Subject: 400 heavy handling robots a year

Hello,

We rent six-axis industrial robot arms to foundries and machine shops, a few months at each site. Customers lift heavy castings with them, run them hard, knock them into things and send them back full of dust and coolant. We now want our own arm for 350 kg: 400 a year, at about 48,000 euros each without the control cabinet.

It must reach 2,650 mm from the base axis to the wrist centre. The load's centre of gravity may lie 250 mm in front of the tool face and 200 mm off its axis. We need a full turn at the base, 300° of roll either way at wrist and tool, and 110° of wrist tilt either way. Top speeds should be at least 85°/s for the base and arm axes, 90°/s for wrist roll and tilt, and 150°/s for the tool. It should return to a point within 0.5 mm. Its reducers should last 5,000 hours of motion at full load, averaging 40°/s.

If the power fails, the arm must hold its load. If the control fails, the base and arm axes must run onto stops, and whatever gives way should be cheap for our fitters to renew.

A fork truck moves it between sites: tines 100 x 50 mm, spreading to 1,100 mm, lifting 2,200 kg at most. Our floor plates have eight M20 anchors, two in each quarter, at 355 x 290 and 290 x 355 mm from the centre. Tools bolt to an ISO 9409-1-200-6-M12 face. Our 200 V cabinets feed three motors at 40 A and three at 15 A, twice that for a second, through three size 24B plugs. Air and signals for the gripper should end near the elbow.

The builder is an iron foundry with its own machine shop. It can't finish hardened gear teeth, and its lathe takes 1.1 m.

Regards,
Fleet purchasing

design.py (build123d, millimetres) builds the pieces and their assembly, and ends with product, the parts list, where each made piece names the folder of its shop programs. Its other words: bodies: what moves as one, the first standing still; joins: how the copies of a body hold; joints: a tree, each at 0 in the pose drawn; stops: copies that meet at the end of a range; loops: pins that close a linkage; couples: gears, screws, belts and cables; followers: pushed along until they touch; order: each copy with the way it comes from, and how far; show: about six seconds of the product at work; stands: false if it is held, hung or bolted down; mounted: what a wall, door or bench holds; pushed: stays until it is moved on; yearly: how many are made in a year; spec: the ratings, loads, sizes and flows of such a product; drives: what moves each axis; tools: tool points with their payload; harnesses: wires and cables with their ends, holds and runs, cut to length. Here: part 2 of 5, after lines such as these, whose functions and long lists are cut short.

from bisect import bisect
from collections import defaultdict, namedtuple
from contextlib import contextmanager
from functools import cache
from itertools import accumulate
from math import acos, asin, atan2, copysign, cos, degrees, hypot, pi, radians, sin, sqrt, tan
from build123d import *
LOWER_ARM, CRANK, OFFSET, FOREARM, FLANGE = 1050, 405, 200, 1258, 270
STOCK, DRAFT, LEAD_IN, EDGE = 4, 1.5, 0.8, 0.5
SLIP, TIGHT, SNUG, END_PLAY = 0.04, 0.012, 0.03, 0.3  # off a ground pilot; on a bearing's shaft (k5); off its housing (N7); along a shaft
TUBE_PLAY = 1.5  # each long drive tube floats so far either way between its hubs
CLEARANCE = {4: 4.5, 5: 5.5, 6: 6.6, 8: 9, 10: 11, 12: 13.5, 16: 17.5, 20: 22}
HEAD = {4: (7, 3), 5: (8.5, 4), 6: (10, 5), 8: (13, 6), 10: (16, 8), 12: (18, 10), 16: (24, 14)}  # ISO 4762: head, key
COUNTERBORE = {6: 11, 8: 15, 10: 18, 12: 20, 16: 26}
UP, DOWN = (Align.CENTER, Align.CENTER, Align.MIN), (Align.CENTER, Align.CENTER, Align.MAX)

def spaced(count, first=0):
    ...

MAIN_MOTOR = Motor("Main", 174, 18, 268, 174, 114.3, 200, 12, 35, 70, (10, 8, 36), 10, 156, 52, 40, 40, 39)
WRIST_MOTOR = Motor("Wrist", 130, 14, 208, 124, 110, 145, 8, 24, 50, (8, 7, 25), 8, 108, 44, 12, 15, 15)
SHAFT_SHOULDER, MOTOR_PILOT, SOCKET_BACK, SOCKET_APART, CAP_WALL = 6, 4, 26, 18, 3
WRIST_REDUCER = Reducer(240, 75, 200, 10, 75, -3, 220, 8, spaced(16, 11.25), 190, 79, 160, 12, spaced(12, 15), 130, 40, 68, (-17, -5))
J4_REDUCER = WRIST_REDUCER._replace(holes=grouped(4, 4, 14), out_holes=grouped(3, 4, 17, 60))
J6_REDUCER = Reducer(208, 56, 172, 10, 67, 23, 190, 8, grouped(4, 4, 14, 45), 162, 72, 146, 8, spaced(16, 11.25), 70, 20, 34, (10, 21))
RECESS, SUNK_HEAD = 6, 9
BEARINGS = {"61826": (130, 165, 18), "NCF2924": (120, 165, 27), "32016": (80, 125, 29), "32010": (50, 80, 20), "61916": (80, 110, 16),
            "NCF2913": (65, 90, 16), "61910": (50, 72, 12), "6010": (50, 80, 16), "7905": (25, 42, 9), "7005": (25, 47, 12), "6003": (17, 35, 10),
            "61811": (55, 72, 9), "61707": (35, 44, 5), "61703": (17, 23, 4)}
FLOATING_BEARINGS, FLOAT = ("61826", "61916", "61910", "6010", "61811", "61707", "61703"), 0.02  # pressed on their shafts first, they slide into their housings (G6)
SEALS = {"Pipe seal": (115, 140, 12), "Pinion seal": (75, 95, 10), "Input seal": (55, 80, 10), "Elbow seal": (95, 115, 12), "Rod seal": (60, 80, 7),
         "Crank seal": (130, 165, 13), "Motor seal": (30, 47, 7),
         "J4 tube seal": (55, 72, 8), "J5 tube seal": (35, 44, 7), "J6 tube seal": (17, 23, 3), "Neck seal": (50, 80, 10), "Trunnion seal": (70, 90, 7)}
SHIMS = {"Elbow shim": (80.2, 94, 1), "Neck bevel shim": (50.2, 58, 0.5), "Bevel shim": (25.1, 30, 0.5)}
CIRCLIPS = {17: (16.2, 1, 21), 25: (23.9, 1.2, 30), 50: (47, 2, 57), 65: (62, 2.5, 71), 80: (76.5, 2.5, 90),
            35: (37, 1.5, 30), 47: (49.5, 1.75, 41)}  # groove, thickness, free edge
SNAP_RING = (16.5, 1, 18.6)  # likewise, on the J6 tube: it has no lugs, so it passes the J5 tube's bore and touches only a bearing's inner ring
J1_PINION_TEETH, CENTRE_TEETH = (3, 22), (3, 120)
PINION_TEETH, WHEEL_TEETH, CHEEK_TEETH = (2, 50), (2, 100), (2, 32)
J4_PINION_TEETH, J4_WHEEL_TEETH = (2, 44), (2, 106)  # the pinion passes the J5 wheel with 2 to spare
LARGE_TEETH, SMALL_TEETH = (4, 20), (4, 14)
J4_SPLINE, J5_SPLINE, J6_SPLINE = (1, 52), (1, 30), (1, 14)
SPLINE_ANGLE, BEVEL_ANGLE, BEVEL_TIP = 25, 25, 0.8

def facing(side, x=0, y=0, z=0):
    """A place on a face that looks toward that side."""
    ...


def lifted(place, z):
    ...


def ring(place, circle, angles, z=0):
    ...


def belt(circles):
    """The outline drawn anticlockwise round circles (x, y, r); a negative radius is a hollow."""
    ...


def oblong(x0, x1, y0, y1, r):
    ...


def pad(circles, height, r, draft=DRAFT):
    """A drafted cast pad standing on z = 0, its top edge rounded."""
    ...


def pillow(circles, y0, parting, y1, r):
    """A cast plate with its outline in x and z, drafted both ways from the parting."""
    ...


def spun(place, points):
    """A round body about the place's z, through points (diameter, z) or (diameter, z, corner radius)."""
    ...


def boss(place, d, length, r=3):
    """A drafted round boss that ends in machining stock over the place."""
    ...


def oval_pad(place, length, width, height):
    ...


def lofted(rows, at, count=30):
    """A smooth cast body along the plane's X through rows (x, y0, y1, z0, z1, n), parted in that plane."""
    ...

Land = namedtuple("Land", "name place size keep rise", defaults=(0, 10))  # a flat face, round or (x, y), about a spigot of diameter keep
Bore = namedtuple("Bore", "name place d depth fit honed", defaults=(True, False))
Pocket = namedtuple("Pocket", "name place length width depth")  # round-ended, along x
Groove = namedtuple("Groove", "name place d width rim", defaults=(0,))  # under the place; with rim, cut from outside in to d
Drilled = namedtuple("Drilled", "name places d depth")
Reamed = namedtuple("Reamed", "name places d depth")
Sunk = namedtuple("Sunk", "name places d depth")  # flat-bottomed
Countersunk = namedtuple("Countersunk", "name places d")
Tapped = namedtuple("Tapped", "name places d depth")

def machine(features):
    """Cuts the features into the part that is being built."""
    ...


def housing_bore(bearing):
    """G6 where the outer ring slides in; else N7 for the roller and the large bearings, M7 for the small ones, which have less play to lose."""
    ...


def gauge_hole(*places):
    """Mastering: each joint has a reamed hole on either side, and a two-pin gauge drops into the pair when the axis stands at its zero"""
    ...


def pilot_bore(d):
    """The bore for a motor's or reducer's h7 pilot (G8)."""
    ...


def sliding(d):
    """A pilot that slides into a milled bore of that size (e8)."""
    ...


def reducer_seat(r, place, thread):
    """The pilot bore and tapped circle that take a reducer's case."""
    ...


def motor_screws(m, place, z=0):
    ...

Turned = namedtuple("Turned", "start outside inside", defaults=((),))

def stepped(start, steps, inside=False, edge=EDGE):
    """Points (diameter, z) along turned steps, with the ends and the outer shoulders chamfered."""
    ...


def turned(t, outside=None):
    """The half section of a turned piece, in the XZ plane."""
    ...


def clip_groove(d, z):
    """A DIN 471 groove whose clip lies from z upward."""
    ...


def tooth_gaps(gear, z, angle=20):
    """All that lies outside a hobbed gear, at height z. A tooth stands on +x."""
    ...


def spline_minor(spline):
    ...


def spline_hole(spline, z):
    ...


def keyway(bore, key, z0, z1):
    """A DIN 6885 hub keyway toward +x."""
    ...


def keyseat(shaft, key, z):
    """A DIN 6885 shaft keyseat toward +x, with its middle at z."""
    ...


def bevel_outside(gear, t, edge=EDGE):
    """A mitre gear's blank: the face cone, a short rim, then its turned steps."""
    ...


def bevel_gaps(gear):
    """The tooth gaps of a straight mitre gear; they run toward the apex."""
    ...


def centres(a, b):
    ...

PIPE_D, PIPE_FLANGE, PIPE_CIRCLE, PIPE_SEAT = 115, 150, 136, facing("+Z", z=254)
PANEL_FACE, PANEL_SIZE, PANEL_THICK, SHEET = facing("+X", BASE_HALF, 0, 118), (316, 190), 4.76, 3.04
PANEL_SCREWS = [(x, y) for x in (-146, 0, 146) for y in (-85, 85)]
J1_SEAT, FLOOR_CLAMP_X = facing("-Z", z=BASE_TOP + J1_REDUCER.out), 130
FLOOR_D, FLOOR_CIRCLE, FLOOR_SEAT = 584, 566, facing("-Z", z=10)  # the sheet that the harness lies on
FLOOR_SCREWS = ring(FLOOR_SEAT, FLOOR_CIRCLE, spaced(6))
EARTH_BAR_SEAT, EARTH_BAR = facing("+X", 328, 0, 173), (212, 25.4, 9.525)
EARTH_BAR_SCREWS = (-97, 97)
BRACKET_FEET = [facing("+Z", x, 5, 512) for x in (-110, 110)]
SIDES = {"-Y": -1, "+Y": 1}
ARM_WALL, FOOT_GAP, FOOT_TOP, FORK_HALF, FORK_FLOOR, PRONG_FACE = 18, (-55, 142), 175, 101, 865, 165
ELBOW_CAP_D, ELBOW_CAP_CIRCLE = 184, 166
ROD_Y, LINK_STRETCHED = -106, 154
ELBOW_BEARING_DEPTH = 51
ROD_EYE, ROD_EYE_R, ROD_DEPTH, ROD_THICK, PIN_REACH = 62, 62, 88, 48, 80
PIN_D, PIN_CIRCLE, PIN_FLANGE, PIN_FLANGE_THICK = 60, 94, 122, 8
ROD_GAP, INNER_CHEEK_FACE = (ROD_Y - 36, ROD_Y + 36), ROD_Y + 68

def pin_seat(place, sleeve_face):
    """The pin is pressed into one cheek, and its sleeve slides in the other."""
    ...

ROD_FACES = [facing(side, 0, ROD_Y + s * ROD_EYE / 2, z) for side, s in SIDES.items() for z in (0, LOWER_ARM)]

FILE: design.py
ROD_BOSSES = [facing("-Y", 8, ROD_Y - ROD_THICK / 2 - 3, z) for z in (645, 705)]
ROD_BEARING_DEPTH = BEARINGS["32010"][2] + 1 + SEALS["Rod seal"][2]
ROD_CUTS = [
    *(f for eye in ROD_FACES for f in (Land("eye face", eye, 2 * ROD_EYE_R + 6), Bore("bearing and seal", eye, housing_bore("32010"), ROD_BEARING_DEPTH, honed=True))),
    *(Land("boss", b, 32) for b in ROD_BOSSES),
    Tapped("equipment threads", ROD_BOSSES, 8, 14),
]


@cache
def rod_skin():
    half = ROD_EYE / 2 + STOCK
    with BuildPart() as p:
        add(pillow([(0, 0, ROD_DEPTH / 2), (0, LOWER_ARM, ROD_DEPTH / 2)], ROD_Y - ROD_THICK / 2, ROD_Y, ROD_Y + ROD_THICK / 2, 9))
        add([spun(facing("+Y", 0, ROD_Y, z), [(2 * ROD_EYE_R - 2, -half, 3), (2 * ROD_EYE_R, 0), (2 * ROD_EYE_R - 2, half, 3)]) for z in (0, LOWER_ARM)])
        add([boss(b, 26, 8) for b in ROD_BOSSES])
    return p.part


def rod_room():
    return [spun(facing("+Y", 0, ROD_Y, z), [(72, -50), (72, 50)]) for z in (0, LOWER_ARM)]


def make_rod():
    with BuildPart() as p:
        add(rod_skin())
        add(rod_room(), mode=Mode.SUBTRACT)
        machine(ROD_CUTS + grease_holes("rod"))
    return p.part


# ================================================================ Forearm: the elbow at the origin, the wrist toward -x
BELL_FACE, CASE_FRONT, CASE_FLOOR, SEAM, CASE_ROOF, MOTOR_FACE, LUG_HALF, ELBOW_D = -934, 85, 99, 122, 150, 172, 95, 80
# Station, bottom, top, half width, fullness.
FOREARM_ROWS = [(BELL_FACE - STOCK, 68, 332, 132, 2), (-914, 68, 332, 132, 2), (-893, 73, 327, 127, 2), (-858, 96, 304, 104, 2), (-820, 114, 286, 86, 2),
                (-773, 119, 281, 81, 2), (-600, 120, 280, 80, 2), (-400, 119, 281, 81, 2), (-290, 116, 283, 84, 2.2), (-215, 100, 286, 88, 2.8),
                (-150, 72, 290, 90, 3.6), (-100, 38, 294, 91, 4.5), (-50, -25, 297, 91, 6), (0, -66, 300, 91, 7), (60, -66, 305, 91, 7), (125, -50, 310, 91, 7)]
FOREARM_ROOM_ROWS = [(BELL_FACE - 22, 104, 296, 96, 2), (-908, 104, 296, 96, 2), (-858, 114, 286, 86, 2), (-808, 129, 271, 71, 2), (-600, 132, 268, 68, 2),
                     (-400, 131, 269, 69, 2), (-290, 128, 271, 72, 2.2), (-215, 114, 273, 75, 2.7), (-150, 88, 276, 76, 3.2), (-90, 66, 280, 76, 4),
                     (0, 62, 285, 76, 4.5), (62, 62, 288, 76, 4.5)]
WRIST_MOTOR_Y = 133
WRIST_MOTOR_Z = OFFSET + sqrt(centres(PINION_TEETH, WHEEL_TEETH) ** 2 - WRIST_MOTOR_Y ** 2)
WRIST_MOTORS = {"J4": (-WRIST_MOTOR_Y, WRIST_MOTOR_Z), "J5": (WRIST_MOTOR_Y, WRIST_MOTOR_Z), "J6": (0, OFFSET)}
CASE_HALF, CASE_BOTTOM, CASE_TOP = 205, 72, 341
CASE_OUTLINE = oblong(-CASE_HALF, CASE_HALF, CASE_BOTTOM, CASE_TOP, 26)
GEAR_ROOM = [(0, OFFSET, 113), (WRIST_MOTOR_Y, WRIST_MOTOR_Z, 58), (0, 600, -286), (-WRIST_MOTOR_Y, WRIST_MOTOR_Z, 58)]
CASE_SCREWS = [(s * y, z) for s in (-1, 1) for y, z in ((34, 327), (182, 180), (182, 120), (112, 120))]
HEEL_FACE, HEEL_SCREWS, CASE_DOWELS = 158, [(y, z) for y in (4, 56) for z in (-16, 42)], [(-150, 150), (150, 150)]
TOP_PADS = [(-671, 296, 22), (-497, 298, 22), (-315, 298, 22), (-41, 328, 72), (16, 328, 72)]  # station, top, half width
SIDE_PAD = (-44, 180, 98)  # station, height, face
SIDE_BOSSES = [facing(side, 60, s * SIDE_PAD[2], 250) * Rot(0, 0, 90) for side, s in SIDES.items()]
ELBOW_FLANK = [(-280, 184, 14), (-40, 30, 30), (76, 30, 20), (76, 264, 20), (-60, 252, 20)]  # the flat side that runs out in a crease along the tube
J4_SEAT, WHEEL_BEARING_SEAT = facing("-X", BELL_FACE, 0, OFFSET), facing("+X", CASE_FLOOR + 1, 0, OFFSET)
BULKHEAD, BULKHEAD_THICK, BULKHEAD_BORE, BULKHEAD_SEAT = facing("-X", -860, 0, OFFSET), 24, 66, 19  # it carries the J4 tube and shuts the bell's grease room
# A rib ahead of the wheels' bearings holds a lip seal on the J4 tube: it shuts the elbow's grease room, with those bearings and the spline in it
REAR_SEAL_X, REAR_SEAL_RIB = 32, [(27, OFFSET - 42, 8), (72, OFFSET - 58, 8), (72, OFFSET + 58, 8), (27, OFFSET + 42, 8)]
REAR_SEAL_SEAT = facing("+X", REAR_SEAL_X, 0, OFFSET)


def on_seam(side, x, spots):
    return [facing(side, x, y, z) for y, z in spots]


FOREARM_CUTS = [
    Land("bell face", J4_SEAT, 280),
    *reducer_seat(J4_REDUCER, J4_SEAT, 18),
    Bore("tube way", BULKHEAD, BULKHEAD_BORE, BULKHEAD_THICK + 1, False),
    Bore("tube bearing and seal", BULKHEAD, housing_bore("61811"), BULKHEAD_SEAT + TUBE_PLAY, honed=True),
    gauge_hole(facing("-Z", BELL_FACE + 10, 0, FOREARM_ROWS[0][1] - 0.5)),
    Land("joint face", facing("+X", SEAM, 0, 140), (2 * CASE_HALF + 20, 430)),
    Land("bearing boss", WHEEL_BEARING_SEAT, 144),
    Bore("wheel bearings", WHEEL_BEARING_SEAT, housing_bore("61916"), 2 * BEARINGS["61916"][2], honed=True),
    Bore("rear tube seal", lifted(REAR_SEAL_SEAT, 1), SEALS["J4 tube seal"][1], SEALS["J4 tube seal"][2] + 1, honed=True),
    Tapped("case screws", on_seam("+X", SEAM, CASE_SCREWS), 12, 23),
    Tapped("heel screws", on_seam("+X", SEAM, HEEL_SCREWS), 16, 28),
    Reamed("dowels", on_seam("+X", SEAM, CASE_DOWELS), 12, 16),
    *(f for side, s in SIDES.items() for f in (
        Land("lug face", facing(side, y=s * LUG_HALF), 150),
        Bore("elbow shaft", facing(side, y=s * LUG_HALF), ELBOW_D - SNUG, 50, honed=True),
        Land("side pad", facing(side, SIDE_PAD[0], s * SIDE_PAD[2], SIDE_PAD[1]), (96, 44)),
        Tapped("equipment threads", [facing(side, SIDE_PAD[0] + x, s * SIDE_PAD[2], SIDE_PAD[1]) for x in (-26, 26)], 8, 12))),
    *(Tapped("equipment thread", [place], 8, 12) for place in SIDE_BOSSES),
    *(Land("top pad", facing("+Z", x, 0, top), (48, 2 * half + 8)) for x, top, half in TOP_PADS),
    *(Tapped("equipment threads", [facing("+Z", x, y, top) for y in sorted({22 - half, half - 22})], 10, 16) for x, top, half in TOP_PADS),
]


def forearm_loft(rows, count):
    return lofted([(x, z0, z1, -half, half, n) for x, z0, z1, half, n in rows], Plane.XZ, count)


@cache
def forearm_skin():
    with BuildPart() as p:
        add(forearm_loft(FOREARM_ROWS, 56))
        add(facing("-X", SEAM + STOCK) * Rot(0, 0, 180) * pad(CASE_OUTLINE, SEAM + STOCK - CASE_FRONT, 14))
        add(spun(facing("+Y"), [(144, -LUG_HALF - STOCK), (146, 2 - LUG_HALF), (164, 8 - LUG_HALF, 6), (170, 0), (164, LUG_HALF - 8, 6), (146, LUG_HALF - 2), (144, LUG_HALF + STOCK)]))
        for x, top, half in TOP_PADS:
            add(pillow(oblong(x - 19, x + 19, 262, top + STOCK, 8), -half, 0, half, 4))
        add(pillow([(-893, 75, 22), (-860, 62, 14), (-858, 105, 14), (-910, 105, 22)], -26, 0, 26, 10))  # drain boss under the bell
        add(pillow(ELBOW_FLANK, -93, 0, 93, 8))
        add([oval_pad(lifted(place, -STOCK), 44, 24, 10) for place in SIDE_BOSSES])
        add([oval_pad(facing(side, SIDE_PAD[0], s * SIDE_PAD[2], SIDE_PAD[1]), 88, 36, 14) for side, s in SIDES.items()])
    return p.part


@cache
def forearm_room():
    with BuildPart() as p:
        extrude(Plane.YZ.offset(CASE_FLOOR) * belt(GEAR_ROOM), 45, dir=(1, 0, 0))
        add(boss(WHEEL_BEARING_SEAT, 136, 6), mode=Mode.SUBTRACT)
        add(forearm_loft(FOREARM_ROOM_ROWS, 36))
        extrude(Plane.XZ * belt(REAR_SEAL_RIB), LUG_HALF, both=True, mode=Mode.SUBTRACT)
        add(spun(REAR_SEAL_SEAT, [(64, -20), (64, 1), (80, 1), (80, 26), (100, 31), (100, 88)]))
        with BuildSketch(Plane(BULKHEAD)):
            Circle(WRIST_REDUCER.pilot / 2)
            Circle(BULKHEAD_BORE / 2 - STOCK, mode=Mode.SUBTRACT)
        extrude(amount=-BULKHEAD_THICK, mode=Mode.SUBTRACT)
        add(pillow(oblong(54, 80, -36, 112, 10), -68, 0, 68, 6))
    small, large = ELBOW_D - 2 * STOCK, ELBOW_D + 6
    return [p.part, spun(facing("+Y"), [(small, -115), (small, -56), (large, -46), (large, 46), (small, 56), (small, 115)])]


def make_forearm():
    with BuildPart() as p:
        add(forearm_skin())
        add(forearm_room(), mode=Mode.SUBTRACT)
        machine(FOREARM_CUTS + grease_holes("forearm"))
    return p.part


# ================================================================ Elbow housing: the motor plate and the tail, in the forearm's frame
TAIL_NEAR = -174
TAIL_PIN_SEAT, TAIL_PAD = facing("+Y", CRANK, ROD_Y + PIN_REACH), facing("-Y", 288, TAIL_NEAR - 17, 46)
TAIL_OUTLINE = [(CRANK, 0, 76), (370, 44, 38), (230, 120, -42), (142, 112, 18), (178, 76, 54)]
WEB_OUTLINE = [(CRANK, 0, 72), (370, 42, 36), (140, 62, 16), (140, -30, 16), (250, -110, -100)]
# The rod's pull passes into the motor plate through a haunch: a fillet over the bridge, which widens toward the plate as a flange on the web's far side
HAUNCH_SIDE = [(150, 71, 5), (322, 71.5, 5.5), (209, 111, -34), (167, 112, 8)]
HAUNCH_PLAN = [(140, ROD_GAP[0] - 12), (320, ROD_GAP[0] - 12), (320, -32), (140, 42)]
TAIL_SCREW = facing("+Z", CRANK, -158, TAIL_OUTLINE[0][2] + 2)  # it shuts an equipment thread
TAIL_PLAN = [(100, -CASE_HALF + 2), (MOTOR_FACE + 8, -CASE_HALF + 2), (300, TAIL_NEAR + 2), (500, TAIL_NEAR + 2), (500, 0), (100, 0)]
REAR_BEARING_SEAT, REAR_SHOULDER = facing("-X", CASE_ROOF, 0, OFFSET), 66  # this bearing holds both wheels in the forearm
# The plate on which the tool's air and signal lines end
SERVICE_SEAT, SERVICE_OUTLINE = facing("+X", MOTOR_FACE, 140, 90), oblong(-36, 36, -60, 10, 8)
SERVICE_SCREWS, SERVICE_PORTS = [(-24, 0), (24, 0)], [(-17, -42), (17, -42)]
ELBOW_HOUSING_CUTS = [
    Land("joint face", facing("-X", SEAM, 0, 140), (2 * CASE_HALF + 20, 430)),
    Reamed("dowels", on_seam("-X", SEAM, CASE_DOWELS), 12, 16),
    Bore("coupling way", REAR_BEARING_SEAT, REAR_SHOULDER, MOTOR_FACE - MOTOR_PILOT - CASE_ROOF, False),
    Bore("rear bearing", REAR_BEARING_SEAT, housing_bore("61910"), BEARINGS["61910"][2] + END_PLAY),
    Drilled("case screws", on_seam("-X", SEAM, CASE_SCREWS), CLEARANCE[12], MOTOR_FACE - SEAM + STOCK),
    Drilled("heel screws", on_seam("-X", SEAM, HEEL_SCREWS), CLEARANCE[16], HEEL_FACE - SEAM + STOCK),
    Land("motor face", facing("+X", MOTOR_FACE, 0, 229), (2 * CASE_HALF + 30, 250), rise=30),
    *(f for axis, (y, z) in WRIST_MOTORS.items() for f in (
        Bore("motor pilot", facing("+X", MOTOR_FACE, y, z), pilot_bore(WRIST_MOTOR.pilot), 1 + (MOTOR_PILOT if axis == "J6" else MOTOR_FACE - CASE_ROOF)),
        Tapped("motor screws", motor_screws(WRIST_MOTOR, facing("+X", MOTOR_FACE, y, z)), 8, 14))),
    Sunk("heel screw seats", on_seam("+X", HEEL_FACE + 2, HEEL_SCREWS), COUNTERBORE[16], 2),
    Land("service plate seat", SERVICE_SEAT * Rot(0, 0, 90), (44, 80)),
    Tapped("service plate screws", [SERVICE_SEAT * Pos(x, y) for x, y in SERVICE_SCREWS], 6, 14),
    *pin_seat(TAIL_PIN_SEAT, facing("-Y", CRANK, TAIL_NEAR + 2)),
    Land("tail pad", TAIL_PAD, (78, 42)),
    Tapped("equipment threads", [TAIL_PAD * Pos(x, 0) for x in (-18, 18)], 10, 16),
    Tapped("equipment thread", [TAIL_SCREW], 8, 14),
]


@cache
def elbow_plate():
    with BuildPart() as p:
        add(facing("+X", SEAM - STOCK) * pad(CASE_OUTLINE, MOTOR_FACE - SEAM + 2 * STOCK, 6))
        add(facing("+X", SEAM - STOCK) * pad(oblong(-88, 88, -50, 110, 28), HEEL_FACE + 2 - SEAM + STOCK, 8))
    return p.part


def tail_haunch():
    with BuildPart() as p:
        extrude(Plane.XZ * belt(HAUNCH_SIDE), CASE_HALF, both=True)
        with BuildSketch():
            Polygon(*HAUNCH_PLAN, align=None)
        extrude(amount=OFFSET, mode=Mode.INTERSECT)
    return p.part


@cache
def elbow_housing_casting():
    with BuildPart() as p:
        add(pillow(TAIL_OUTLINE, -CASE_HALF - 10, ROD_GAP[0] - 8, ROD_GAP[0], 5))
        with BuildSketch() as plan:
            Polygon(*TAIL_PLAN, align=None)
            fillet(plan.vertices().filter_by_position(Axis.X, 150, 350), 120)
        extrude(amount=200, both=True, mode=Mode.INTERSECT)
        add(pillow(WEB_OUTLINE, ROD_GAP[1], ROD_GAP[1] + 8, ROD_Y + PIN_REACH - 2, 5))
        add(pillow(oblong(140, 325, 46, 77, 6), ROD_GAP[0] - 12, ROD_Y, ROD_GAP[1] + 12, 0))  # bridge over the rod
        add([boss(TAIL_PIN_SEAT, PIN_FLANGE + 2, 10), oval_pad(TAIL_PAD, 70, 34, 20)])
        add([tail_haunch(), elbow_plate()])
        add(facing("+X", SEAM - STOCK - 1) * pad(GEAR_ROOM, CASE_ROOF - SEAM + STOCK + 1, 3), mode=Mode.SUBTRACT)
        for axis, (y, z) in WRIST_MOTORS.items():
            cored = (REAR_SHOULDER if axis == "J6" else WRIST_MOTOR.pilot) - 2 * STOCK
            add(spun(facing("+X", MOTOR_FACE, y, z), [(cored, -30), (cored - 2, STOCK + 1)]), mode=Mode.SUBTRACT)
    return p.part


def make_elbow_housing():
    with BuildPart() as p:
        add(elbow_housing_casting())
        machine(ELBOW_HOUSING_CUTS + clamp_holes("elbow housing") + grease_holes("elbow housing"))
    return p.part


# ================================================================ Wrist body: the wrist centre at the origin, the forearm toward +x
NECK_D, HEAD_D, WRIST_FLANGE, J5_FACE, CARTRIDGE_D, CARTRIDGE_CIRCLE, CARTRIDGE_SUNK = 122, 152, 26, 91, 96, 113, 8
HEAD_POCKETS = [facing("+Y", 0, 58, z) for z in (-92, 92)]  # two oval recesses in the head, over and under the neck
WRIST_BACK = facing("+X", FOREARM + BELL_FACE - WRIST_REDUCER.out)
J5_SEAT = facing("+Y", y=J5_FACE)
HOLDER_SPIGOT, HOLDER_FLANGE, HOLDER_CIRCLE, J5_HOLDER_SEAT = 104, 134, 120, facing("+Y", y=53)
CROSS_BEARINGS, TRUNNION, TRUNNION_ROOT = (56, 80), (72.5, 96), 65  # from the middle plane toward -y
TRUNNION_CLIP = TRUNNION[0] + BEARINGS["NCF2913"][2]
TRUNNION_CORE = 32  # cast hollow, the trunnion is no thicker than the head that feeds it


def holder_seat(place):
    return [Bore("holder pilot", place, HOLDER_SPIGOT, 8), Tapped("holder screws", ring(place, HOLDER_CIRCLE, spaced(4, 45)), 6, 10)]


def cross_seat(x, mouth):
    """The bore for a cross bevel's two bearings and their DIN 472 circlip."""
    groove, thick, _ = CIRCLIPS[47]
    return [Bore("shaft way", facing("-Y", x, -mouth), 40, mouth - CROSS_BEARINGS[0] + 6, False),
            Bore("cross bearings", facing("-Y", x, -mouth), housing_bore("7005"), mouth - CROSS_BEARINGS[0]),
            Groove("circlip groove", facing("-Y", x, -CROSS_BEARINGS[1] - thick - 0.1), groove, thick + 0.1)]


WRIST_BODY_CUTS = [
    Land("flange face", WRIST_BACK, 250),
    Bore("cartridge flange", WRIST_BACK, WRIST_REDUCER.recess, CARTRIDGE_SUNK),
    Bore("cartridge seat", lifted(WRIST_BACK, -CARTRIDGE_SUNK), CARTRIDGE_D, 48),
    Tapped("cartridge screws", ring(WRIST_BACK, CARTRIDGE_CIRCLE, spaced(4), -CARTRIDGE_SUNK), 6, 12),
    Tapped("carrier screws", ring(WRIST_BACK, J4_REDUCER.out_circle, J4_REDUCER.out_holes), 12, WRIST_FLANGE - 5),
    Sunk("driver ways to the case screws", ring(WRIST_BACK, J4_REDUCER.circle + 2, J4_REDUCER.holes), 18, WRIST_FLANGE + 4),
    Land("reducer face", J5_SEAT, 250),
    *reducer_seat(WRIST_REDUCER, J5_SEAT, 17),
    Bore("holder recess", lifted(J5_SEAT, -11), HOLDER_FLANGE + 2, J5_FACE - 11 - J5_HOLDER_SEAT.position.Y, False),
    *holder_seat(J5_HOLDER_SEAT),
    Land("trunnion end", facing("-Y", y=-TRUNNION[1]), 84),
    Land("trunnion", facing("-Y", y=-TRUNNION[0]), 110, BEARINGS["NCF2913"][0] + TIGHT, TRUNNION[1] - TRUNNION[0]),
    Land("seal track", facing("-Y", y=-TRUNNION_ROOT), 114, SEALS["Trunnion seal"][0], TRUNNION[0] - TRUNNION_ROOT),
    Groove("trunnion circlip", facing("-Y", y=-TRUNNION_CLIP - CIRCLIPS[65][1] - 0.1), CIRCLIPS[65][0], CIRCLIPS[65][1] + 0.1, 66),
    *cross_seat(0, TRUNNION[1]),
]
WRIST_GAUGE = gauge_hole(facing("-Z", WRIST_BACK.position.X - 12, 0, -118), facing("+Z", 0, J5_FACE - 9, WRIST_REDUCER.d / 2))


@cache
def wrist_body_skin():
    with BuildPart() as p:
        add(spun(facing("+Y"), [(4, -TRUNNION[1] - 2 * STOCK), (76, -TRUNNION[1] - STOCK), (78, -64.5), (HEAD_D, -62, 14), (HEAD_D, 53, 7), (WRIST_REDUCER.d, 56, 8), (WRIST_REDUCER.d, J5_FACE + STOCK)]))
        add(spun(WRIST_BACK, [(104, -225), (NECK_D, -180, 40), (NECK_D, -WRIST_FLANGE - 5, 8), (236, -WRIST_FLANGE - 2), (236, STOCK)]))
        add([oval_pad(place, 70, 22, 7) for place in HEAD_POCKETS], mode=Mode.SUBTRACT)
    return p.part


@cache
def wrist_body_room():
    with BuildPart() as p:
        add(spun(facing("-Y"), [(TRUNNION_CORE, 0), (TRUNNION_CORE, TRUNNION[1] + 32), (4, TRUNNION[1] + 34)]))
        add(spun(facing("+Y"), [(104, -52, 8), (104, 42), (96, 46), (96, 57), (128, 57), (128, 70), (192, 70, 4), (192, J5_FACE + 20)]))
        add(spun(WRIST_BACK, [(100, -230), (100, -58), (CARTRIDGE_D - 2 * STOCK, -52), (CARTRIDGE_D - 2 * STOCK, 20)]))
    return p.part


def make_wrist_body():
    with BuildPart() as p:
        add(wrist_body_skin())
        add(wrist_body_room(), mode=Mode.SUBTRACT)
        machine(WRIST_BODY_CUTS + [WRIST_GAUGE] + grease_holes("wrist body"))
    return p.part


# ================================================================ Tilting housing, its cover and side plate: the flange toward -x
J6_FACE, CHEEK_FACE, CHEEK_BACK, GEAR_COVER, SIDE_PLATE = 180, -120, -66, 12, 21
SIDE_FACE = J5_FACE + WRIST_REDUCER.out
IDLER_X = -centres(CHEEK_TEETH, CHEEK_TEETH)
APEX_X = 2 * IDLER_X
IDLER_SHANK, IDLER_SUNK = 16, 17  # the idler's pin, where it is pressed into the cheek
J6_SEAT = facing("-X", -J6_FACE)
J6_HOLDER_SEAT, GEAR_FLOOR = lifted(J6_SEAT, -J6_REDUCER.pilot_length - 1), -92
COVER_OUTLINE = [(-166, 46, 12), (-166, -46, 12), (14, -37, 28), (44, -16, 20), (44, 16, 20), (14, 37, 28)]
GEAR_COVER_SCREWS = [(x, s * z) for x, z in ((-164, 47), (-62, 55), (20, 53)) for s in (-1, 1)]
# Six M16 pass J5's torque from the side plate to the housing: their friction holds 5900 N m, against a peak of 3900.
SIDE_SCREWS, SIDE_DOWELS = [(x, s * z) for x, z in ((-156, 18), (-164, 72), (-128, 68)) for s in (-1, 1)], [(-165, -45), (-165, 45)]
SIDE_HEAD = [(-171, 77, 12), (-171, -77, 12), (-120, -76, 10), (0, 0, -126), (-120, 76, 10)]
TILTING_HOUSING_CUTS = [
    Land("reducer face", J6_SEAT, (2 * SIDE_FACE + 30, J6_REDUCER.d + 20)),
    *reducer_seat(J6_REDUCER, J6_SEAT, 16),
    *holder_seat(J6_HOLDER_SEAT),
    Land("side plate face", facing("+Y", -143, SIDE_FACE), (96, 216)),
    Tapped("side plate screws", [facing("+Y", x, SIDE_FACE, z) for x, z in SIDE_SCREWS], 16, 29),
    Reamed("dowels", [facing("+Y", x, SIDE_FACE, z) for x, z in SIDE_DOWELS], 12, 16),
    Land("cover face", facing("-Y", -56, CHEEK_FACE), (276, 150)),
    Pocket("gear room", facing("-Y", IDLER_X + 3, CHEEK_FACE), 216, 94, GEAR_FLOOR - CHEEK_FACE),
    Bore("trunnion bearing", facing("-Y", y=GEAR_FLOOR), housing_bore("NCF2913"), CHEEK_BACK - GEAR_FLOOR + 1),
    *cross_seat(APEX_X, -GEAR_FLOOR),
    Reamed("idler pin", [facing("-Y", IDLER_X, GEAR_FLOOR)], IDLER_SHANK, IDLER_SUNK + 1),
    Tapped("cover screws", [facing("-Y", x, CHEEK_FACE, z) for x, z in GEAR_COVER_SCREWS], 6, 14),
]
NOSE_GAUGE = gauge_hole(facing("+Z", 10 - J6_FACE, 0, J6_REDUCER.d / 2))


@cache
def tilting_housing_skin():
    front = -J6_FACE - STOCK
    with BuildPart() as p:
        add(pillow(COVER_OUTLINE, CHEEK_FACE - STOCK, CHEEK_FACE + 2, CHEEK_BACK, 4))
        add(pillow([(APEX_X, 0, 41), (front + 16, 62, 14), (front + 16, -62, 14)], CHEEK_BACK - 12, -20, 49, 5))
        add(spun(J6_SEAT, [(110, -46), (J6_REDUCER.d - 1.5, -25, 4), (J6_REDUCER.d, STOCK)]))
        add(pillow(oblong(front + 0.2, -128, -62, 62, 12), 30, 60, SIDE_FACE - 20, 3))
        add(pillow(SIDE_HEAD, SIDE_FACE - 40, SIDE_FACE - 32, SIDE_FACE + STOCK, 3))
    return p.part


@cache
def tilting_housing_room():
    with BuildPart() as p:
        add(pillow([(APEX_X, 0, 34), (-132, 0, 34.5)], -52, -20, 42, 3))
        add(spun(J6_SEAT, [(70, -44), (HOLDER_SPIGOT + 2, -26), (HOLDER_SPIGOT + 2, -19), (96, -17), (96, -7), (156, -7), (156, 20)]))
    return p.part


def make_tilting_housing():
    with BuildPart() as p:
        add(tilting_housing_skin())
        add(tilting_housing_room(), mode=Mode.SUBTRACT)
        machine(TILTING_HOUSING_CUTS + [NOSE_GAUGE] + grease_holes("tilting housing"))
    return p.part


GEAR_COVER_HOLES = [facing("+Z", x, z, GEAR_COVER) for x, z in GEAR_COVER_SCREWS]
GEAR_COVER_EDGE = 4
GEAR_COVER_CUTS = [Drilled("screw holes", GEAR_COVER_HOLES, CLEARANCE[6], GEAR_COVER), Sunk("counterbores", GEAR_COVER_HOLES, COUNTERBORE[6], 7)]


def make_gear_cover():
    with BuildPart() as p:
        extrude(belt(COVER_OUTLINE), GEAR_COVER, dir=(0, 0, 1))
        fillet(p.faces().sort_by(Axis.Z)[-1].edges(), GEAR_COVER_EDGE)
        machine(GEAR_COVER_CUTS)
    return p.part


SIDE_PLATE_HOLES = ring(facing("+Z", z=SIDE_PLATE), WRIST_REDUCER.out_circle, WRIST_REDUCER.out_holes)
SIDE_PLATE_SEATS, SIDE_PLATE_SUNK, SIDE_PLATE_PORT = [facing("+Z", x, y, SIDE_PLATE) for x, y in SIDE_SCREWS], 1.5, facing("+Z", z=SIDE_PLATE)

SIDE_PLATE_CUTS = [
    Land("spigot end", facing("-Z", z=1 - RECESS), 146),
    Land("joint face", facing("-Z"), 400, sliding(WRIST_REDUCER.recess), RECESS - 1),
    Bore("grease room", facing("-Z", z=1 - RECESS), 114, RECESS - 2, False),
    Reamed("dowels", [facing("-Z", x, y) for x, y in SIDE_DOWELS], 12, SIDE_PLATE + 1),
    Drilled("screw holes", SIDE_PLATE_HOLES, CLEARANCE[12], SIDE_PLATE),
    Sunk("counterbores", SIDE_PLATE_HOLES, COUNTERBORE[12], 11),
    Drilled("housing screws", SIDE_PLATE_SEATS, CLEARANCE[16], SIDE_PLATE),
    Sunk("housing screw seats", SIDE_PLATE_SEATS, COUNTERBORE[16], SIDE_PLATE_SUNK),
    Drilled("grease way", [SIDE_PLATE_PORT], 8, SIDE_PLATE + RECESS),
    Tapped("grease port", [SIDE_PLATE_PORT], 10, 10),
]


@cache
def side_plate_skin():
    with BuildPart() as p:
        add(Pos(0, 0, -STOCK) * pad([(0, 0, 102), (-163, 71, 19), (-163, -71, 19)], SIDE_PLATE + STOCK, 6))
        add(boss(facing("-Z", z=1 - RECESS), WRIST_REDUCER.recess + 2 * STOCK, 2))
    return p.part


def make_side_plate():
    with BuildPart() as p:
        add(side_plate_skin())
        machine(SIDE_PLATE_CUTS)
    return p.part


# ================================================================ Pivot pins and caps
PIN_END, CONES_HALF = 148, ROD_EYE / 2 - ROD_BEARING_DEPTH + BEARINGS["32010"][2]  # the nut draws the two cones together and sets their preload
CONE_SEAT = BEARINGS["32010"][0] - FLOAT  # g6: the cones slide on the pin, so no pressing force passes their rollers
ROD_PIN = Turned(-PIN_FLANGE_THICK, [(PIN_FLANGE, 0), (PIN_D + SNUG, PIN_REACH - CONES_HALF), (CONE_SEAT, 116), (16, 122), (20, PIN_END)])
ROD_PIN_THREAD = (20, 2.5, PIN_END, 122)  # diameter, pitch, from, to
PIN_SCREWS = ring(facing("-Z", z=-PIN_FLANGE_THICK), PIN_CIRCLE, spaced(4, 45))
ROD_PIN_CUTS = [Drilled("screw holes", PIN_SCREWS, CLEARANCE[8], PIN_FLANGE_THICK), Countersunk("ISO 10642 heads", PIN_SCREWS, 17.92)]
PIN_SLEEVE = Turned(PIN_REACH + CONES_HALF, [(PIN_D - SNUG, PIN_END)], [(CONE_SEAT + SNUG, 118), (21, 123), (50, PIN_END)])
ELBOW_NUT_Y, ELBOW_NUT = PRONG_FACE - ELBOW_BEARING_DEPTH + BEARINGS["32016"][2], (75, 98, 14)  # KMK 15
ELBOW_COLLAR = (SEALS["Elbow seal"][0], PRONG_FACE - ELBOW_BEARING_DEPTH)  # the seal's track: on the shaft on one side, a spacer on the other
ELBOW_SHAFT = Turned(-158, [(75, -141), (72, -137), (ELBOW_D + TIGHT, LUG_HALF), ELBOW_COLLAR, (ELBOW_D + TIGHT, 137), (72, 141), (75, 158)])
ELBOW_SHAFT_THREADS = [(75, 2, 158, 141), (75, 2, -158, -141)]
SPACER_END = ELBOW_COLLAR[1] - SHIMS["Elbow shim"][2]  # the nuts draw the cones home on the shim, which is chosen for 0.05 of preload
ELBOW_SPACER = Turned(LUG_HALF, [(ELBOW_COLLAR[0], SPACER_END)], [(ELBOW_D + 0.1, SPACER_END)])
ELBOW_CAP = Turned(-4, [(sliding(housing_bore("32016")), 0), (ELBOW_CAP_D, 6)])
ELBOW_CAP_SCREWS = ring(facing("+Z", z=6), ELBOW_CAP_CIRCLE, spaced(4, 45))
ELBOW_CAP_CUTS = [Drilled("screw holes", ELBOW_CAP_SCREWS, CLEARANCE[6], 6)]
CABLE_PIPE = Turned(-10, [(sliding(PIPE_D), 0), (PIPE_FLANGE, 8), (PIPE_D, 276)], [(101.6, 276)])
PIPE_GROOVE = Groove("O-ring groove", Pos(0, 0, -3.6), PIPE_D - 3, 2.7, PIPE_D + 1)
CABLE_PIPE_CUTS = [PIPE_GROOVE, Drilled("screw holes", ring(facing("-Z"), PIPE_CIRCLE, spaced(4, 45)), CLEARANCE[6], 8)]
# Tool face to ISO 9409-1-200-6-M12: pilot 125 H7, dowel 12 H7
FLANGE_THICK, FLANGE_RIM = FLANGE - J6_FACE - J6_REDUCER.out, 30  # its rim reaches back over the reducer's nose
TOOL_FLANGE = Turned(FLANGE_THICK - FLANGE_RIM, [(250, FLANGE_THICK)],
                     [(J6_REDUCER.pilot + 2, -3.5), (pilot_bore(J6_REDUCER.carrier), 0), (8, FLANGE_THICK - 8), (125, FLANGE_THICK)])
TOOL_FACE, FLANGE_PORT = facing("+Z", z=FLANGE_THICK), facing("+Z", z=FLANGE_THICK - 8)
FLANGE_SCREWS = ring(TOOL_FACE, J6_REDUCER.out_circle, J6_REDUCER.out_holes)
FLANGE_DOWEL_R = J6_REDUCER.out_circle / 2  # a diamond pin clocks the flange on the carrier's pilot
FLANGE_GAUGE = gauge_hole(facing("-Y", 0, -125, FLANGE_THICK - FLANGE_RIM / 2))
TOOL_FLANGE_CUTS = [
    Drilled("carrier screws", FLANGE_SCREWS, CLEARANCE[8], FLANGE_THICK),
    Sunk("counterbores", FLANGE_SCREWS, COUNTERBORE[8], SUNK_HEAD),
    Tapped("tool screws", ring(TOOL_FACE, 200, spaced(6, 30)), 12, 19),
    Tapped("grease outlet", [FLANGE_PORT], 10, 13.5),
    Reamed("tool dowel", ring(TOOL_FACE, 200, [0]), 12, 14),
    Reamed("carrier dowel", [facing("-Z", FLANGE_DOWEL_R)], 8, 11),
]


def turned_piece(t, cuts=()):
    with BuildPart() as p:
        revolve(turned(t), Axis.Z)
        machine(cuts)
    return p.part


def make_rod_pin():
    return turned_piece(ROD_PIN, ROD_PIN_CUTS)


def make_pin_sleeve():
    return turned_piece(PIN_SLEEVE)


def make_elbow_shaft():
    return turned_piece(ELBOW_SHAFT)


def make_elbow_spacer():
    return turned_piece(ELBOW_SPACER)


def make_elbow_cap():
    return turned_piece(ELBOW_CAP, ELBOW_CAP_CUTS)


def make_cable_pipe():
    return turned_piece(CABLE_PIPE, CABLE_PIPE_CUTS)


def make_tool_flange():
    return turned_piece(TOOL_FLANGE, TOOL_FLANGE_CUTS + [FLANGE_GAUGE])


# ================================================================ Spur gears
# face: from, to; key: bore, key, from, to; spline: spline, from, to. Pinions have their motor's frame; the wheels' z is the forearm's x.
Spur = namedtuple("Spur", "blank teeth face key spline cuts", defaults=(None, None, ()))
J1_PINION = Spur(Turned(-128, [(72, -98), (58, -76), (SEALS["Pinion seal"][0], -SHAFT_SHOULDER)], [(18, -116), (11, -84), (42, -58), (35, -SHAFT_SHOULDER)]),
                 J1_PINION_TEETH, (-128, -98), key=(35, MAIN_MOTOR.key, -58, -SHAFT_SHOULDER))  # its teeth pass inside the seal's lip
CENTRE_SCREWS = ring(facing("+Z", z=12), 166, spaced(8))
CENTRE_GEAR_Z = 456
CENTRE_GEAR = Spur(Turned(0, [(366, 24)], [(140, 12), (320, 24)]), CENTRE_TEETH, (0, 24), cuts=[Drilled("screw holes", CENTRE_SCREWS, CLEARANCE[8], 12)])
J4_PINION = Spur(Turned(-68, [(92, -50), (42, -SHAFT_SHOULDER)], [(38, -51), (24, -SHAFT_SHOULDER)]), J4_PINION_TEETH, (-68, -50),
                 key=(24, WRIST_MOTOR.key, -51, -SHAFT_SHOULDER))
J5_PINION = Spur(Turned(-51, [(42, -45), (104, -27), (42, -SHAFT_SHOULDER)], [(24, -SHAFT_SHOULDER)]), PINION_TEETH, (-45, -27),
                 key=(24, WRIST_MOTOR.key, -51, -SHAFT_SHOULDER))
J4_WHEEL = Spur(Turned(36, [(70, 60), (80 + TIGHT, 100), (88, 105), (216, 121)], [(spline_minor(J4_SPLINE), 66), (64, 97), (housing_bore("61910"), 121)]),
                J4_WHEEL_TEETH, (105, 121), spline=(J4_SPLINE, 36, 66), cuts=[clip_groove(80, 65.5)])
J5_WHEEL = Spur(Turned(70, [(46, 90), (50 + TIGHT, 121), (56, 128), (204, 144), (56, CASE_ROOF), (50 + TIGHT, 162)], [(spline_minor(J5_SPLINE), 96), (40, 162)]),
                WHEEL_TEETH, (128, 144), spline=(J5_SPLINE, 70, 96), cuts=[clip_groove(50, 95)])
CHEEK_TEETH_FACE = (97, 111)
CHEEK_GEAR = Spur(Turned(CROSS_BEARINGS[1], [(32, 97), (68, 111)], [(20, 111)]), CHEEK_TEETH, CHEEK_TEETH_FACE, key=(20, (6, 6, 18), CROSS_BEARINGS[1], 111))
IDLER_CLIPS, IDLER_HUB = 110, 114  # each ring of the idler's bearing lies between a shoulder and a circlip
IDLER_GEAR = Spur(Turned(97, [(68, 111), (46, IDLER_HUB)],
                         [(30, 100), (housing_bore("6003"), IDLER_CLIPS), (CIRCLIPS[35][0], IDLER_CLIPS + CIRCLIPS[35][1] + 0.1), (housing_bore("6003"), IDLER_HUB)]),
                  CHEEK_TEETH, CHEEK_TEETH_FACE)
# The pin's shank is ground to u6, and the cover keeps it in.
IDLER_PIN = Turned(-GEAR_FLOOR - IDLER_SUNK, [(IDLER_SHANK + 0.04, -GEAR_FLOOR), (21, 100), (17 + TIGHT, IDLER_HUB), (14, -CHEEK_FACE - END_PLAY)])
IDLER_PIN_CUTS = [clip_groove(17, IDLER_CLIPS)]


def spur_gear(g):
    with BuildPart() as p:
        revolve(turned(g.blank), Axis.Z)
        machine(g.cuts)
        if g.key:
            add(keyway(*g.key), mode=Mode.SUBTRACT)
        if g.spline:
            spline, z0, z1 = g.spline
            extrude(spline_hole(spline, z0), z1 - z0, dir=(0, 0, 1), mode=Mode.SUBTRACT, clean=False)
        extrude(tooth_gaps(g.teeth, g.face[0]), g.face[1] - g.face[0], dir=(0, 0, 1), mode=Mode.SUBTRACT, clean=False)
    return p.part


def make_j1_pinion():
    return spur_gear(J1_PINION)


def make_centre_gear():
    return spur_gear(CENTRE_GEAR)


def make_j4_pinion():
    return spur_gear(J4_PINION)


def make_j5_pinion():
    return spur_gear(J5_PINION)


def make_j4_wheel():
    return spur_gear(J4_WHEEL)


def make_j5_wheel():
    return spur_gear(J5_WHEEL)


def make_cheek_gear():
    return spur_gear(CHEEK_GEAR)


def make_idler_gear():
    return spur_gear(IDLER_GEAR)


def make_idler_pin():
    return turned_piece(IDLER_PIN, IDLER_PIN_CUTS)


# ================================================================ Mitre gears and their cartridges: z runs from the apex, except in the bevel holder.
Mitre = namedtuple("Mitre", "blank teeth spline cuts")
NECK_END = WRIST_BACK.position.X
NECK_BEARINGS, SMALL_BEARINGS, CROWN_BEARINGS, SHIM = (54, 180), 38, 50, SHIMS["Bevel shim"][2]
BEARING_PAIR, NECK_CLIP = 2 * BEARINGS["7905"][2], NECK_BEARINGS[1] + BEARINGS["6010"][2] + SHIM
NECK_BEVEL = Mitre(Turned(33, [(84, 45), (58, NECK_BEARINGS[0] - SHIM), (50 + TIGHT, 214), (46, 232)], [(housing_bore("7905"), 56), (36, 202), (spline_minor(J5_SPLINE), 232)]),
                   LARGE_TEETH, (J5_SPLINE, 202, 232), [clip_groove(50, NECK_CLIP)])
CROWN_BEVEL = Mitre(Turned(33, [(84, 45), (29, CROWN_BEARINGS - SHIM), (25 + TIGHT, 73)], [(18, 49), (spline_minor(J6_SPLINE), 73)]),
                    LARGE_TEETH, (J6_SPLINE, 49, 73), [clip_groove(25, CROWN_BEARINGS + BEARING_PAIR + SHIM)])
SMALL_BEVEL = Mitre(Turned(20, [(60, 32), (29, SMALL_BEARINGS - SHIM), (25 + TIGHT, 61)], [(18, 37), (spline_minor(J6_SPLINE), 61)]),
                    SMALL_TEETH, (J6_SPLINE, 37, 61), [clip_groove(25, SMALL_BEARINGS + BEARING_PAIR + SHIM)])
CROSS_BEVEL = Mitre(Turned(20, [(60, 32), (31, CROSS_BEARINGS[0] - SHIM), (25 + TIGHT, 79.5), (19.98, 110)]), SMALL_TEETH, None,
                    [keyseat(20, CHEEK_GEAR.key[1], 99), Tapped("end screw", [facing("+Z", z=110)], 6, 15)])
NECK_CARTRIDGE = Turned(NECK_BEARINGS[0] - 2, [(CARTRIDGE_D - 2, 176), (sliding(CARTRIDGE_D), NECK_END - CARTRIDGE_SUNK), (sliding(WRIST_REDUCER.recess), NECK_END + RECESS - 1)],
                        [(housing_bore("6010"), NECK_BEARINGS[0] + 16), (72, NECK_BEARINGS[1]), (housing_bore("6010"), NECK_END + RECESS - 1)])
CARTRIDGE_SCREWS = ring(facing("+Z", z=NECK_END + RECESS - 1), CARTRIDGE_CIRCLE, spaced(4))
NECK_CARTRIDGE_CUTS = [Drilled("screw holes", CARTRIDGE_SCREWS, CLEARANCE[6], 13), Sunk("counterbores", CARTRIDGE_SCREWS, COUNTERBORE[6], 7)]
BEVEL_HOLDER = Turned(-1, [(sliding(HOLDER_SPIGOT), 3), (HOLDER_FLANGE, 11), (56, 22)], [(housing_bore("7905"), 18), (37, 22)])
HOLDER_SCREWS = ring(facing("+Z", z=11), HOLDER_CIRCLE, spaced(4, 45))
BEVEL_HOLDER_CUTS = [Drilled("screw holes", HOLDER_SCREWS, CLEARANCE[6], 8), Drilled("grease ways", ring(facing("+Z", z=11), 78, spaced(4)), 14, 12)]


def mitre_gear(g):
    with BuildPart() as p:
        revolve(turned(g.blank, bevel_outside(g.teeth, g.blank)), Axis.Z)
        machine(g.cuts)
        add(bevel_gaps(g.teeth), mode=Mode.SUBTRACT, clean=False)
        if g.spline:
            spline, z0, z1 = g.spline
            extrude(spline_hole(spline, z0), z1 - z0, dir=(0, 0, 1), mode=Mode.SUBTRACT, clean=False)
    return p.part


def make_neck_bevel():
    return mitre_gear(NECK_BEVEL)


def make_crown_bevel():
    return mitre_gear(CROWN_BEVEL)


def make_small_bevel():
    return mitre_gear(SMALL_BEVEL)


def make_cross_bevel():
    return mitre_gear(CROSS_BEVEL)


def make_neck_cartridge():
    return turned_piece(NECK_CARTRIDGE, NECK_CARTRIDGE_CUTS)


def make_bevel_holder():
    return turned_piece(BEVEL_HOLDER, BEVEL_HOLDER_CUTS)


# ================================================================ Nested drive shafts: z is the forearm's x.
# Each runs in sealed ball bearings behind lip seals: J4 in the bulkhead, J5 in the two mouths of J4, and J6 deep in those of J5.
# A third bearing at mid-span keeps the slim J6 from whirling. It slides on over the rear seat, whose shoulder is therefore a snap ring,
# and floats in J5's bore, which is honed from the front to past it. The splines are smaller than the ground seal tracks.
Shaft = namedtuple("Shaft", "d wall spline front rear bearing shoulders")  # front, rear: the two hubs' splines; shoulders: where its bearings stop
RELIEF, SHAFT_EDGE, HONE_OVERRUN = 12, 0.4, 20
NEST_PLAY = 2 * TUBE_PLAY  # one tube against the next: the room beside the bearings between them
# J5 and J6 are longer than the lathe takes: each is turned in two lengths, which are TIG-welded in a V and dressed flush,
# then hardened and ground as one
SHAFT_WELD, WELD_ROOT, WELD_BEVEL = -870, 1.5, 30
J6_COUPLING = Turned(98, [(38, MOTOR_FACE - SHAFT_SHOULDER)], [(spline_minor(J6_SPLINE), 118), (31, 132), (24, MOTOR_FACE - SHAFT_SHOULDER)])
COUPLING_KEY, COUPLING_SPLINE = (24, WRIST_MOTOR.key, 132, MOTOR_FACE - SHAFT_SHOULDER), (J6_SPLINE, 98, 118)
COUPLING_SCREW = facing("+Y", 0, 19, 152)
J6_COUPLING_CUTS = [Tapped("set screw", [COUPLING_SCREW], 6, 10)]
J6_TUBE = Shaft(17.462, 4.76, J6_SPLINE, tuple(z - FOREARM for z in SMALL_BEVEL.spline[1:]), COUPLING_SPLINE[1:], "61703", (-968, -482, 8))
J5_TUBE = Shaft(38.1, 7.94, J5_SPLINE, tuple(z - FOREARM for z in NECK_BEVEL.spline[1:]), J5_WHEEL.spline[1:], "61707", (-932, 48))
J4_TUBE = Shaft(57.15, 7.94, J4_SPLINE, (BELL_FACE - 16, BELL_FACE - J4_REDUCER.gears[0]), J4_WHEEL.spline[1:], "61811", (BULKHEAD.position.X + BULKHEAD_SEAT,))
INNER_TUBE = {J4_TUBE: J5_TUBE, J5_TUBE: J6_TUBE}
RING_GROOVES = {J6_TUBE: [Groove("snap ring groove", Pos(0, 0, J6_TUBE.shoulders[-1]), SNAP_RING[0], SNAP_RING[1] + 0.1, J6_TUBE.d)]}


def shaft_splines(s):
    return [(s.front[0] + TUBE_PLAY, s.front[1] + TUBE_PLAY - RELIEF), (s.rear[0] - TUBE_PLAY + RELIEF, s.rear[1] - TUBE_PLAY)]


def shaft_blank(s):
    """From each end: the spline, the hob's relief, whose shoulder keeps the shaft between its hubs, the seal track and the bearing seat."""
    (module, teeth), (track, _, width), (front, rear) = s.spline, BEARINGS[s.bearing], shaft_splines(s)
    tip, root, first = module * (teeth + 2), module * (teeth - 2.7), s.shoulders[0]
    outside = [(tip, front[1]), (root, front[1] + RELIEF), (track, first - width), (track + TIGHT, first)]
    for ahead, shoulder in zip((s.d, track - SLIP), s.shoulders[1:]):
        outside += [(ahead, shoulder), (track + TIGHT, shoulder + width)]
    if not s.shoulders[1:]:
        outside.append((s.d, REAR_SEAL_X - 14))
    outside += [(track, rear[0] - RELIEF), (root, rear[0]), (tip, rear[1])]
    inside = [(s.d - 2 * s.wall, rear[1])]
    if inner := INNER_TUBE.get(s):
        seat = housing_bore(inner.bearing)
        honed = [(seat, middle + HONE_OVERRUN) for middle in inner.shoulders[1:-1]]
        inside = [(seat, inner.shoulders[0] + NEST_PLAY), *honed, (inside[0][0], inner.shoulders[-1] - NEST_PLAY), (seat, rear[1])]
    return Turned(front[0], outside, inside)


def weld_vee(s):
    """The V's diameters at its root and clear of the tube, and its half width there."""
    root, mouth = s.d - 2 * (s.wall - WELD_ROOT), s.d + 1
    return root, mouth, (mouth - root) / 2 * tan(radians(WELD_BEVEL))


def drive_tube(s, keep=None):
    blank = shaft_blank(s)
    with BuildPart() as p:
        revolve(turned(blank, stepped(blank.start, blank.outside, edge=SHAFT_EDGE)), Axis.Z)
        machine(RING_GROOVES.get(s, ()))
        for z0, z1 in shaft_splines(s):
            extrude(tooth_gaps(s.spline, z0, SPLINE_ANGLE), z1 - z0, dir=(0, 0, 1), mode=Mode.SUBTRACT, clean=False)
        if keep:
            root, mouth, half = weld_vee(s)
            add(revolved([(root, SHAFT_WELD), (mouth, SHAFT_WELD - half), (mouth, SHAFT_WELD + half)]), mode=Mode.SUBTRACT, clean=False)
            split(bisect_by=Plane.XY.offset(SHAFT_WELD), keep=keep)
    return p.part


def make_j4_tube():
    return drive_tube(J4_TUBE)


def make_j5_tube():
    return drive_tube(J5_TUBE, Keep.TOP)


def make_j5_tube_end():
    return drive_tube(J5_TUBE, Keep.BOTTOM)


def make_j6_tube():
    return drive_tube(J6_TUBE, Keep.TOP)


def make_j6_tube_end():
    return drive_tube(J6_TUBE, Keep.BOTTOM)


def make_j6_coupling():
    spline, z0, z1 = COUPLING_SPLINE
    with BuildPart() as p:
        revolve(turned(J6_COUPLING), Axis.Z)
        add(keyway(*COUPLING_KEY), mode=Mode.SUBTRACT)
        machine(J6_COUPLING_CUTS)
        extrude(spline_hole(spline, z0), z1 - z0, dir=(0, 0, 1), mode=Mode.SUBTRACT)
    return p.part


# ================================================================ Encoder caps
CAP_ROOT, CAP_SCREW_SEAT = CAP_WALL / 2, HEAD[4][0] + 0.5  # the fillet between wall and flange, and the flat in it for each screw's head


def octagon(across, r, diagonal=None):
    """Corner circles of an eight-sided outline."""
    a = across / 2 - r
    b = ((diagonal or across) / 2 - r) * sqrt(2) - a
    return [(x, y, r) for x, y in ((a, -b), (a, b), (b, a), (-b, a), (-a, b), (-a, -b), (-b, -a), (b, -a))]


def cap_screws(m, place):
    return ring(place, m.cap + 8, spaced(4), CAP_WALL)


def flanged(m, dome, r):
    """A dome on the cap's flange, which lies under z = 0, with a fillet at its root."""
    with BuildPart() as p:
        add(Pos(0, 0, -CAP_WALL) * pad(octagon(m.square, 5, m.diagonal), CAP_WALL, 0))
        add(dome)
        fillet(p.faces().filter_by(Plane.XY).sort_by(Axis.Z)[1].inner_wires()[0].edges(), r)
    return p.part.solid()


def cap_outside(m):
    return Pos(0, 0, CAP_WALL) * flanged(m, pad(octagon(m.cap, 12), m.cap_height - CAP_WALL, 6, 2), CAP_ROOT)


def cap_inside(m):
    hollow = pad(octagon(m.cap - 2 * CAP_WALL, 12 - CAP_WALL), m.cap_height - CAP_WALL, 6 - CAP_WALL, 2)
    return flanged(m, hollow, CAP_ROOT + CAP_WALL).split(Plane.XY, Keep.TOP)


def encoder_cap(m):
    with BuildPart() as p:
        add(cap_outside(m))
        add(cap_inside(m), mode=Mode.SUBTRACT)
        with Locations(*cap_screws(m, Pos())):
            Hole(CLEARANCE[4] / 2, CAP_WALL)
            Cylinder(CAP_SCREW_SEAT / 2, CAP_ROOT, align=UP, mode=Mode.SUBTRACT)
    return p.part


def make_main_encoder_cap():
    return encoder_cap(MAIN_MOTOR)


def make_wrist_encoder_cap():
    return encoder_cap(WRIST_MOTOR)


# ================================================================ Sheet metal
# Cut-outs for three size 24B heavy-duty housings (112 x 35, holes 130 x 32), the battery box and the air inlet
SOCKET_X, SOCKET_CUTOUT, SOCKET_HOLES = (-108, -50, 8), (35, 112), [(x, y) for x in (-16, 16) for y in (-65, 65)]
BATTERY_SPOT, BATTERY_CUTOUT, BATTERY_HOLES = (88, -14), (80, 80), [(x, y) for x in (-34, 34) for y in (-48, 48)]
EARTH_SPOT, FLOOR_EARTH_SPOT, AIR_SPOT, PORT_HOLE = (62, 56), (205, -100), (106, 56), 16.4
PANEL_UNITS = [*(((x, 0), SOCKET_CUTOUT, SOCKET_HOLES) for x in SOCKET_X), (BATTERY_SPOT, BATTERY_CUTOUT, BATTERY_HOLES)]
PANEL_TAPS = [(x0 + x, y0 + y) for (x0, y0), _, holes in PANEL_UNITS for x, y in holes]
PANEL_WINDOWS = [oblong(x - w / 2, x + w / 2, y - h / 2, y + h / 2, 2) for (x, y), (w, h), _ in PANEL_UNITS]
PANEL_OUTLINE = oblong(-PANEL_SIZE[0] / 2, PANEL_SIZE[0] / 2, -PANEL_SIZE[1] / 2, PANEL_SIZE[1] / 2, 8)


def make_connector_panel():
    with BuildPart() as p:
        with BuildSketch():
            add(belt(PANEL_OUTLINE))
            add([belt(w) for w in PANEL_WINDOWS], mode=Mode.SUBTRACT)
            for spots, d in (([*PANEL_SCREWS, EARTH_SPOT], CLEARANCE[6]), (PANEL_TAPS, 4), ([AIR_SPOT], PORT_HOLE)):
                with Locations(*spots):
                    Circle(d / 2, mode=Mode.SUBTRACT)
        extrude(amount=PANEL_THICK)
    return p.part


def make_service_plate():
    with BuildPart() as p:
        with BuildSketch():
            add(belt(SERVICE_OUTLINE))
            for spots, d in ((SERVICE_SCREWS, CLEARANCE[6]), (SERVICE_PORTS, PORT_HOLE)):
                with Locations(*spots):
                    Circle(d / 2, mode=Mode.SUBTRACT)
        extrude(amount=SHEET)
    return p.part


def make_base_floor():
    with BuildPart() as p:
        with BuildSketch():
            Circle(FLOOR_D / 2)
            with PolarLocations(FLOOR_CIRCLE / 2, len(FLOOR_SCREWS)):
                Circle(CLEARANCE[6] / 2, mode=Mode.SUBTRACT)
            with Locations((FLOOR_CLAMP_X, 0)):
                Circle(CLEARANCE[8] / 2, mode=Mode.SUBTRACT)
            with Locations(FLOOR_EARTH_SPOT):
                Circle(CLEARANCE[6] / 2, mode=Mode.SUBTRACT)
        extrude(amount=SHEET)
    return p.part


# The earth bar has a screw for each wire
EARTHED = ["main power", "J1", "J2", "wrist power", "J3", "J4", "J5", "J6", "arm", "panel", "floor"]
EARTH_TERMINALS = {name: facing("+Z", 16 * (k - (len(EARTHED) - 1) / 2), 0, EARTH_BAR[2]) for k, name in enumerate(EARTHED)}
EARTH_BAR_HOLES = [facing("+Z", x, 0, EARTH_BAR[2]) for x in EARTH_BAR_SCREWS]
EARTH_BAR_CUTS = [Drilled("screw holes", EARTH_BAR_HOLES, CLEARANCE[6], EARTH_BAR[2] + 2), Tapped("terminals", list(EARTH_TERMINALS.values()), 6, EARTH_BAR[2] + 2)]


def make_earth_bar():
    with BuildPart() as p:
        Box(*EARTH_BAR, align=UP)
        machine(EARTH_BAR_CUTS)
    return p.part


# The bracket over the J1 pipe: a web on two legs, with the feet and the top folded toward +y.
BRACKET_Y, BRACKET_TOP, BRACKET_FOOT, BRACKET_LIP, BEND = -27, 778, 20, 10, 4
BRACKET_BASE = BRACKET_FEET[0].position.Z
BRACKET_RIGHT, BRACKET_LEFT = [(128, 560), (102, 610)], [(-70, 660), (-128, 560)]
BRACKET_WINDOW = [(-92, 545), (-48, 620), (-48, 652), (80, 652), (80, 568), (92, 545)]
BRACKET_HOLES = [(0, 690), (-58, 750), (38, 690)]  # two clamps, and one for the user


def bracket_outline(bottom, top):
    right, left, window = BRACKET_RIGHT, BRACKET_LEFT, BRACKET_WINDOW
    return [(right[0][0], bottom), *right, (right[-1][0], top), (left[0][0], top), *left, (left[-1][0], bottom), (window[0][0], bottom), *window, (window[-1][0], bottom)]


def make_cable_bracket():
    with BuildPart() as p:
        with BuildSketch(Plane.YZ):
            add(belt(oblong(BRACKET_Y, 100, BRACKET_BASE, BRACKET_TOP, BEND + SHEET)))
            add(belt(oblong(BRACKET_Y + SHEET, 120, BRACKET_BASE + SHEET, BRACKET_TOP - SHEET, BEND)), mode=Mode.SUBTRACT)
            with Locations((BRACKET_FOOT, BRACKET_BASE), (BRACKET_LIP, BRACKET_TOP)):
                Rectangle(200, 40, align=(Align.MIN, Align.CENTER), mode=Mode.SUBTRACT)
        extrude(amount=150, both=True)
        with BuildSketch(Plane.XZ):
            Polygon(*bracket_outline(BRACKET_BASE - 5, BRACKET_TOP + 5), align=None)
            with Locations(*BRACKET_HOLES):
                Circle(CLEARANCE[8] / 2, mode=Mode.SUBTRACT)
        extrude(amount=100, both=True, mode=Mode.INTERSECT)
        with Locations(*BRACKET_FEET):
            Hole(CLEARANCE[8] / 2, 5)
    return p.part


# ================================================================ Bought parts: motors
PLUGS = {"M40": (40, 46), "M23": (23, 28), "M12": (12, 15)}  # thread, coupling nut
TERMINAL_BOX, SOCKET_LENGTH = 8, 10
MOTOR_NOSE = facing("-Z", z=-MOTOR_PILOT)  # the wrist motors stand in the grease, and have a lip seal here


def motor_sockets(m):
    """The power and the encoder socket."""
    kinds = ("M40" if m is MAIN_MOTOR else "M23", "M12")
    return [(kind, facing("-Y", s * SOCKET_APART, -m.square / 2 - TERMINAL_BOX, m.length - SOCKET_BACK)) for kind, s in zip(kinds, (-1, 1))]


def motor_journal(m):
    return round(m.shaft + 5, -1)
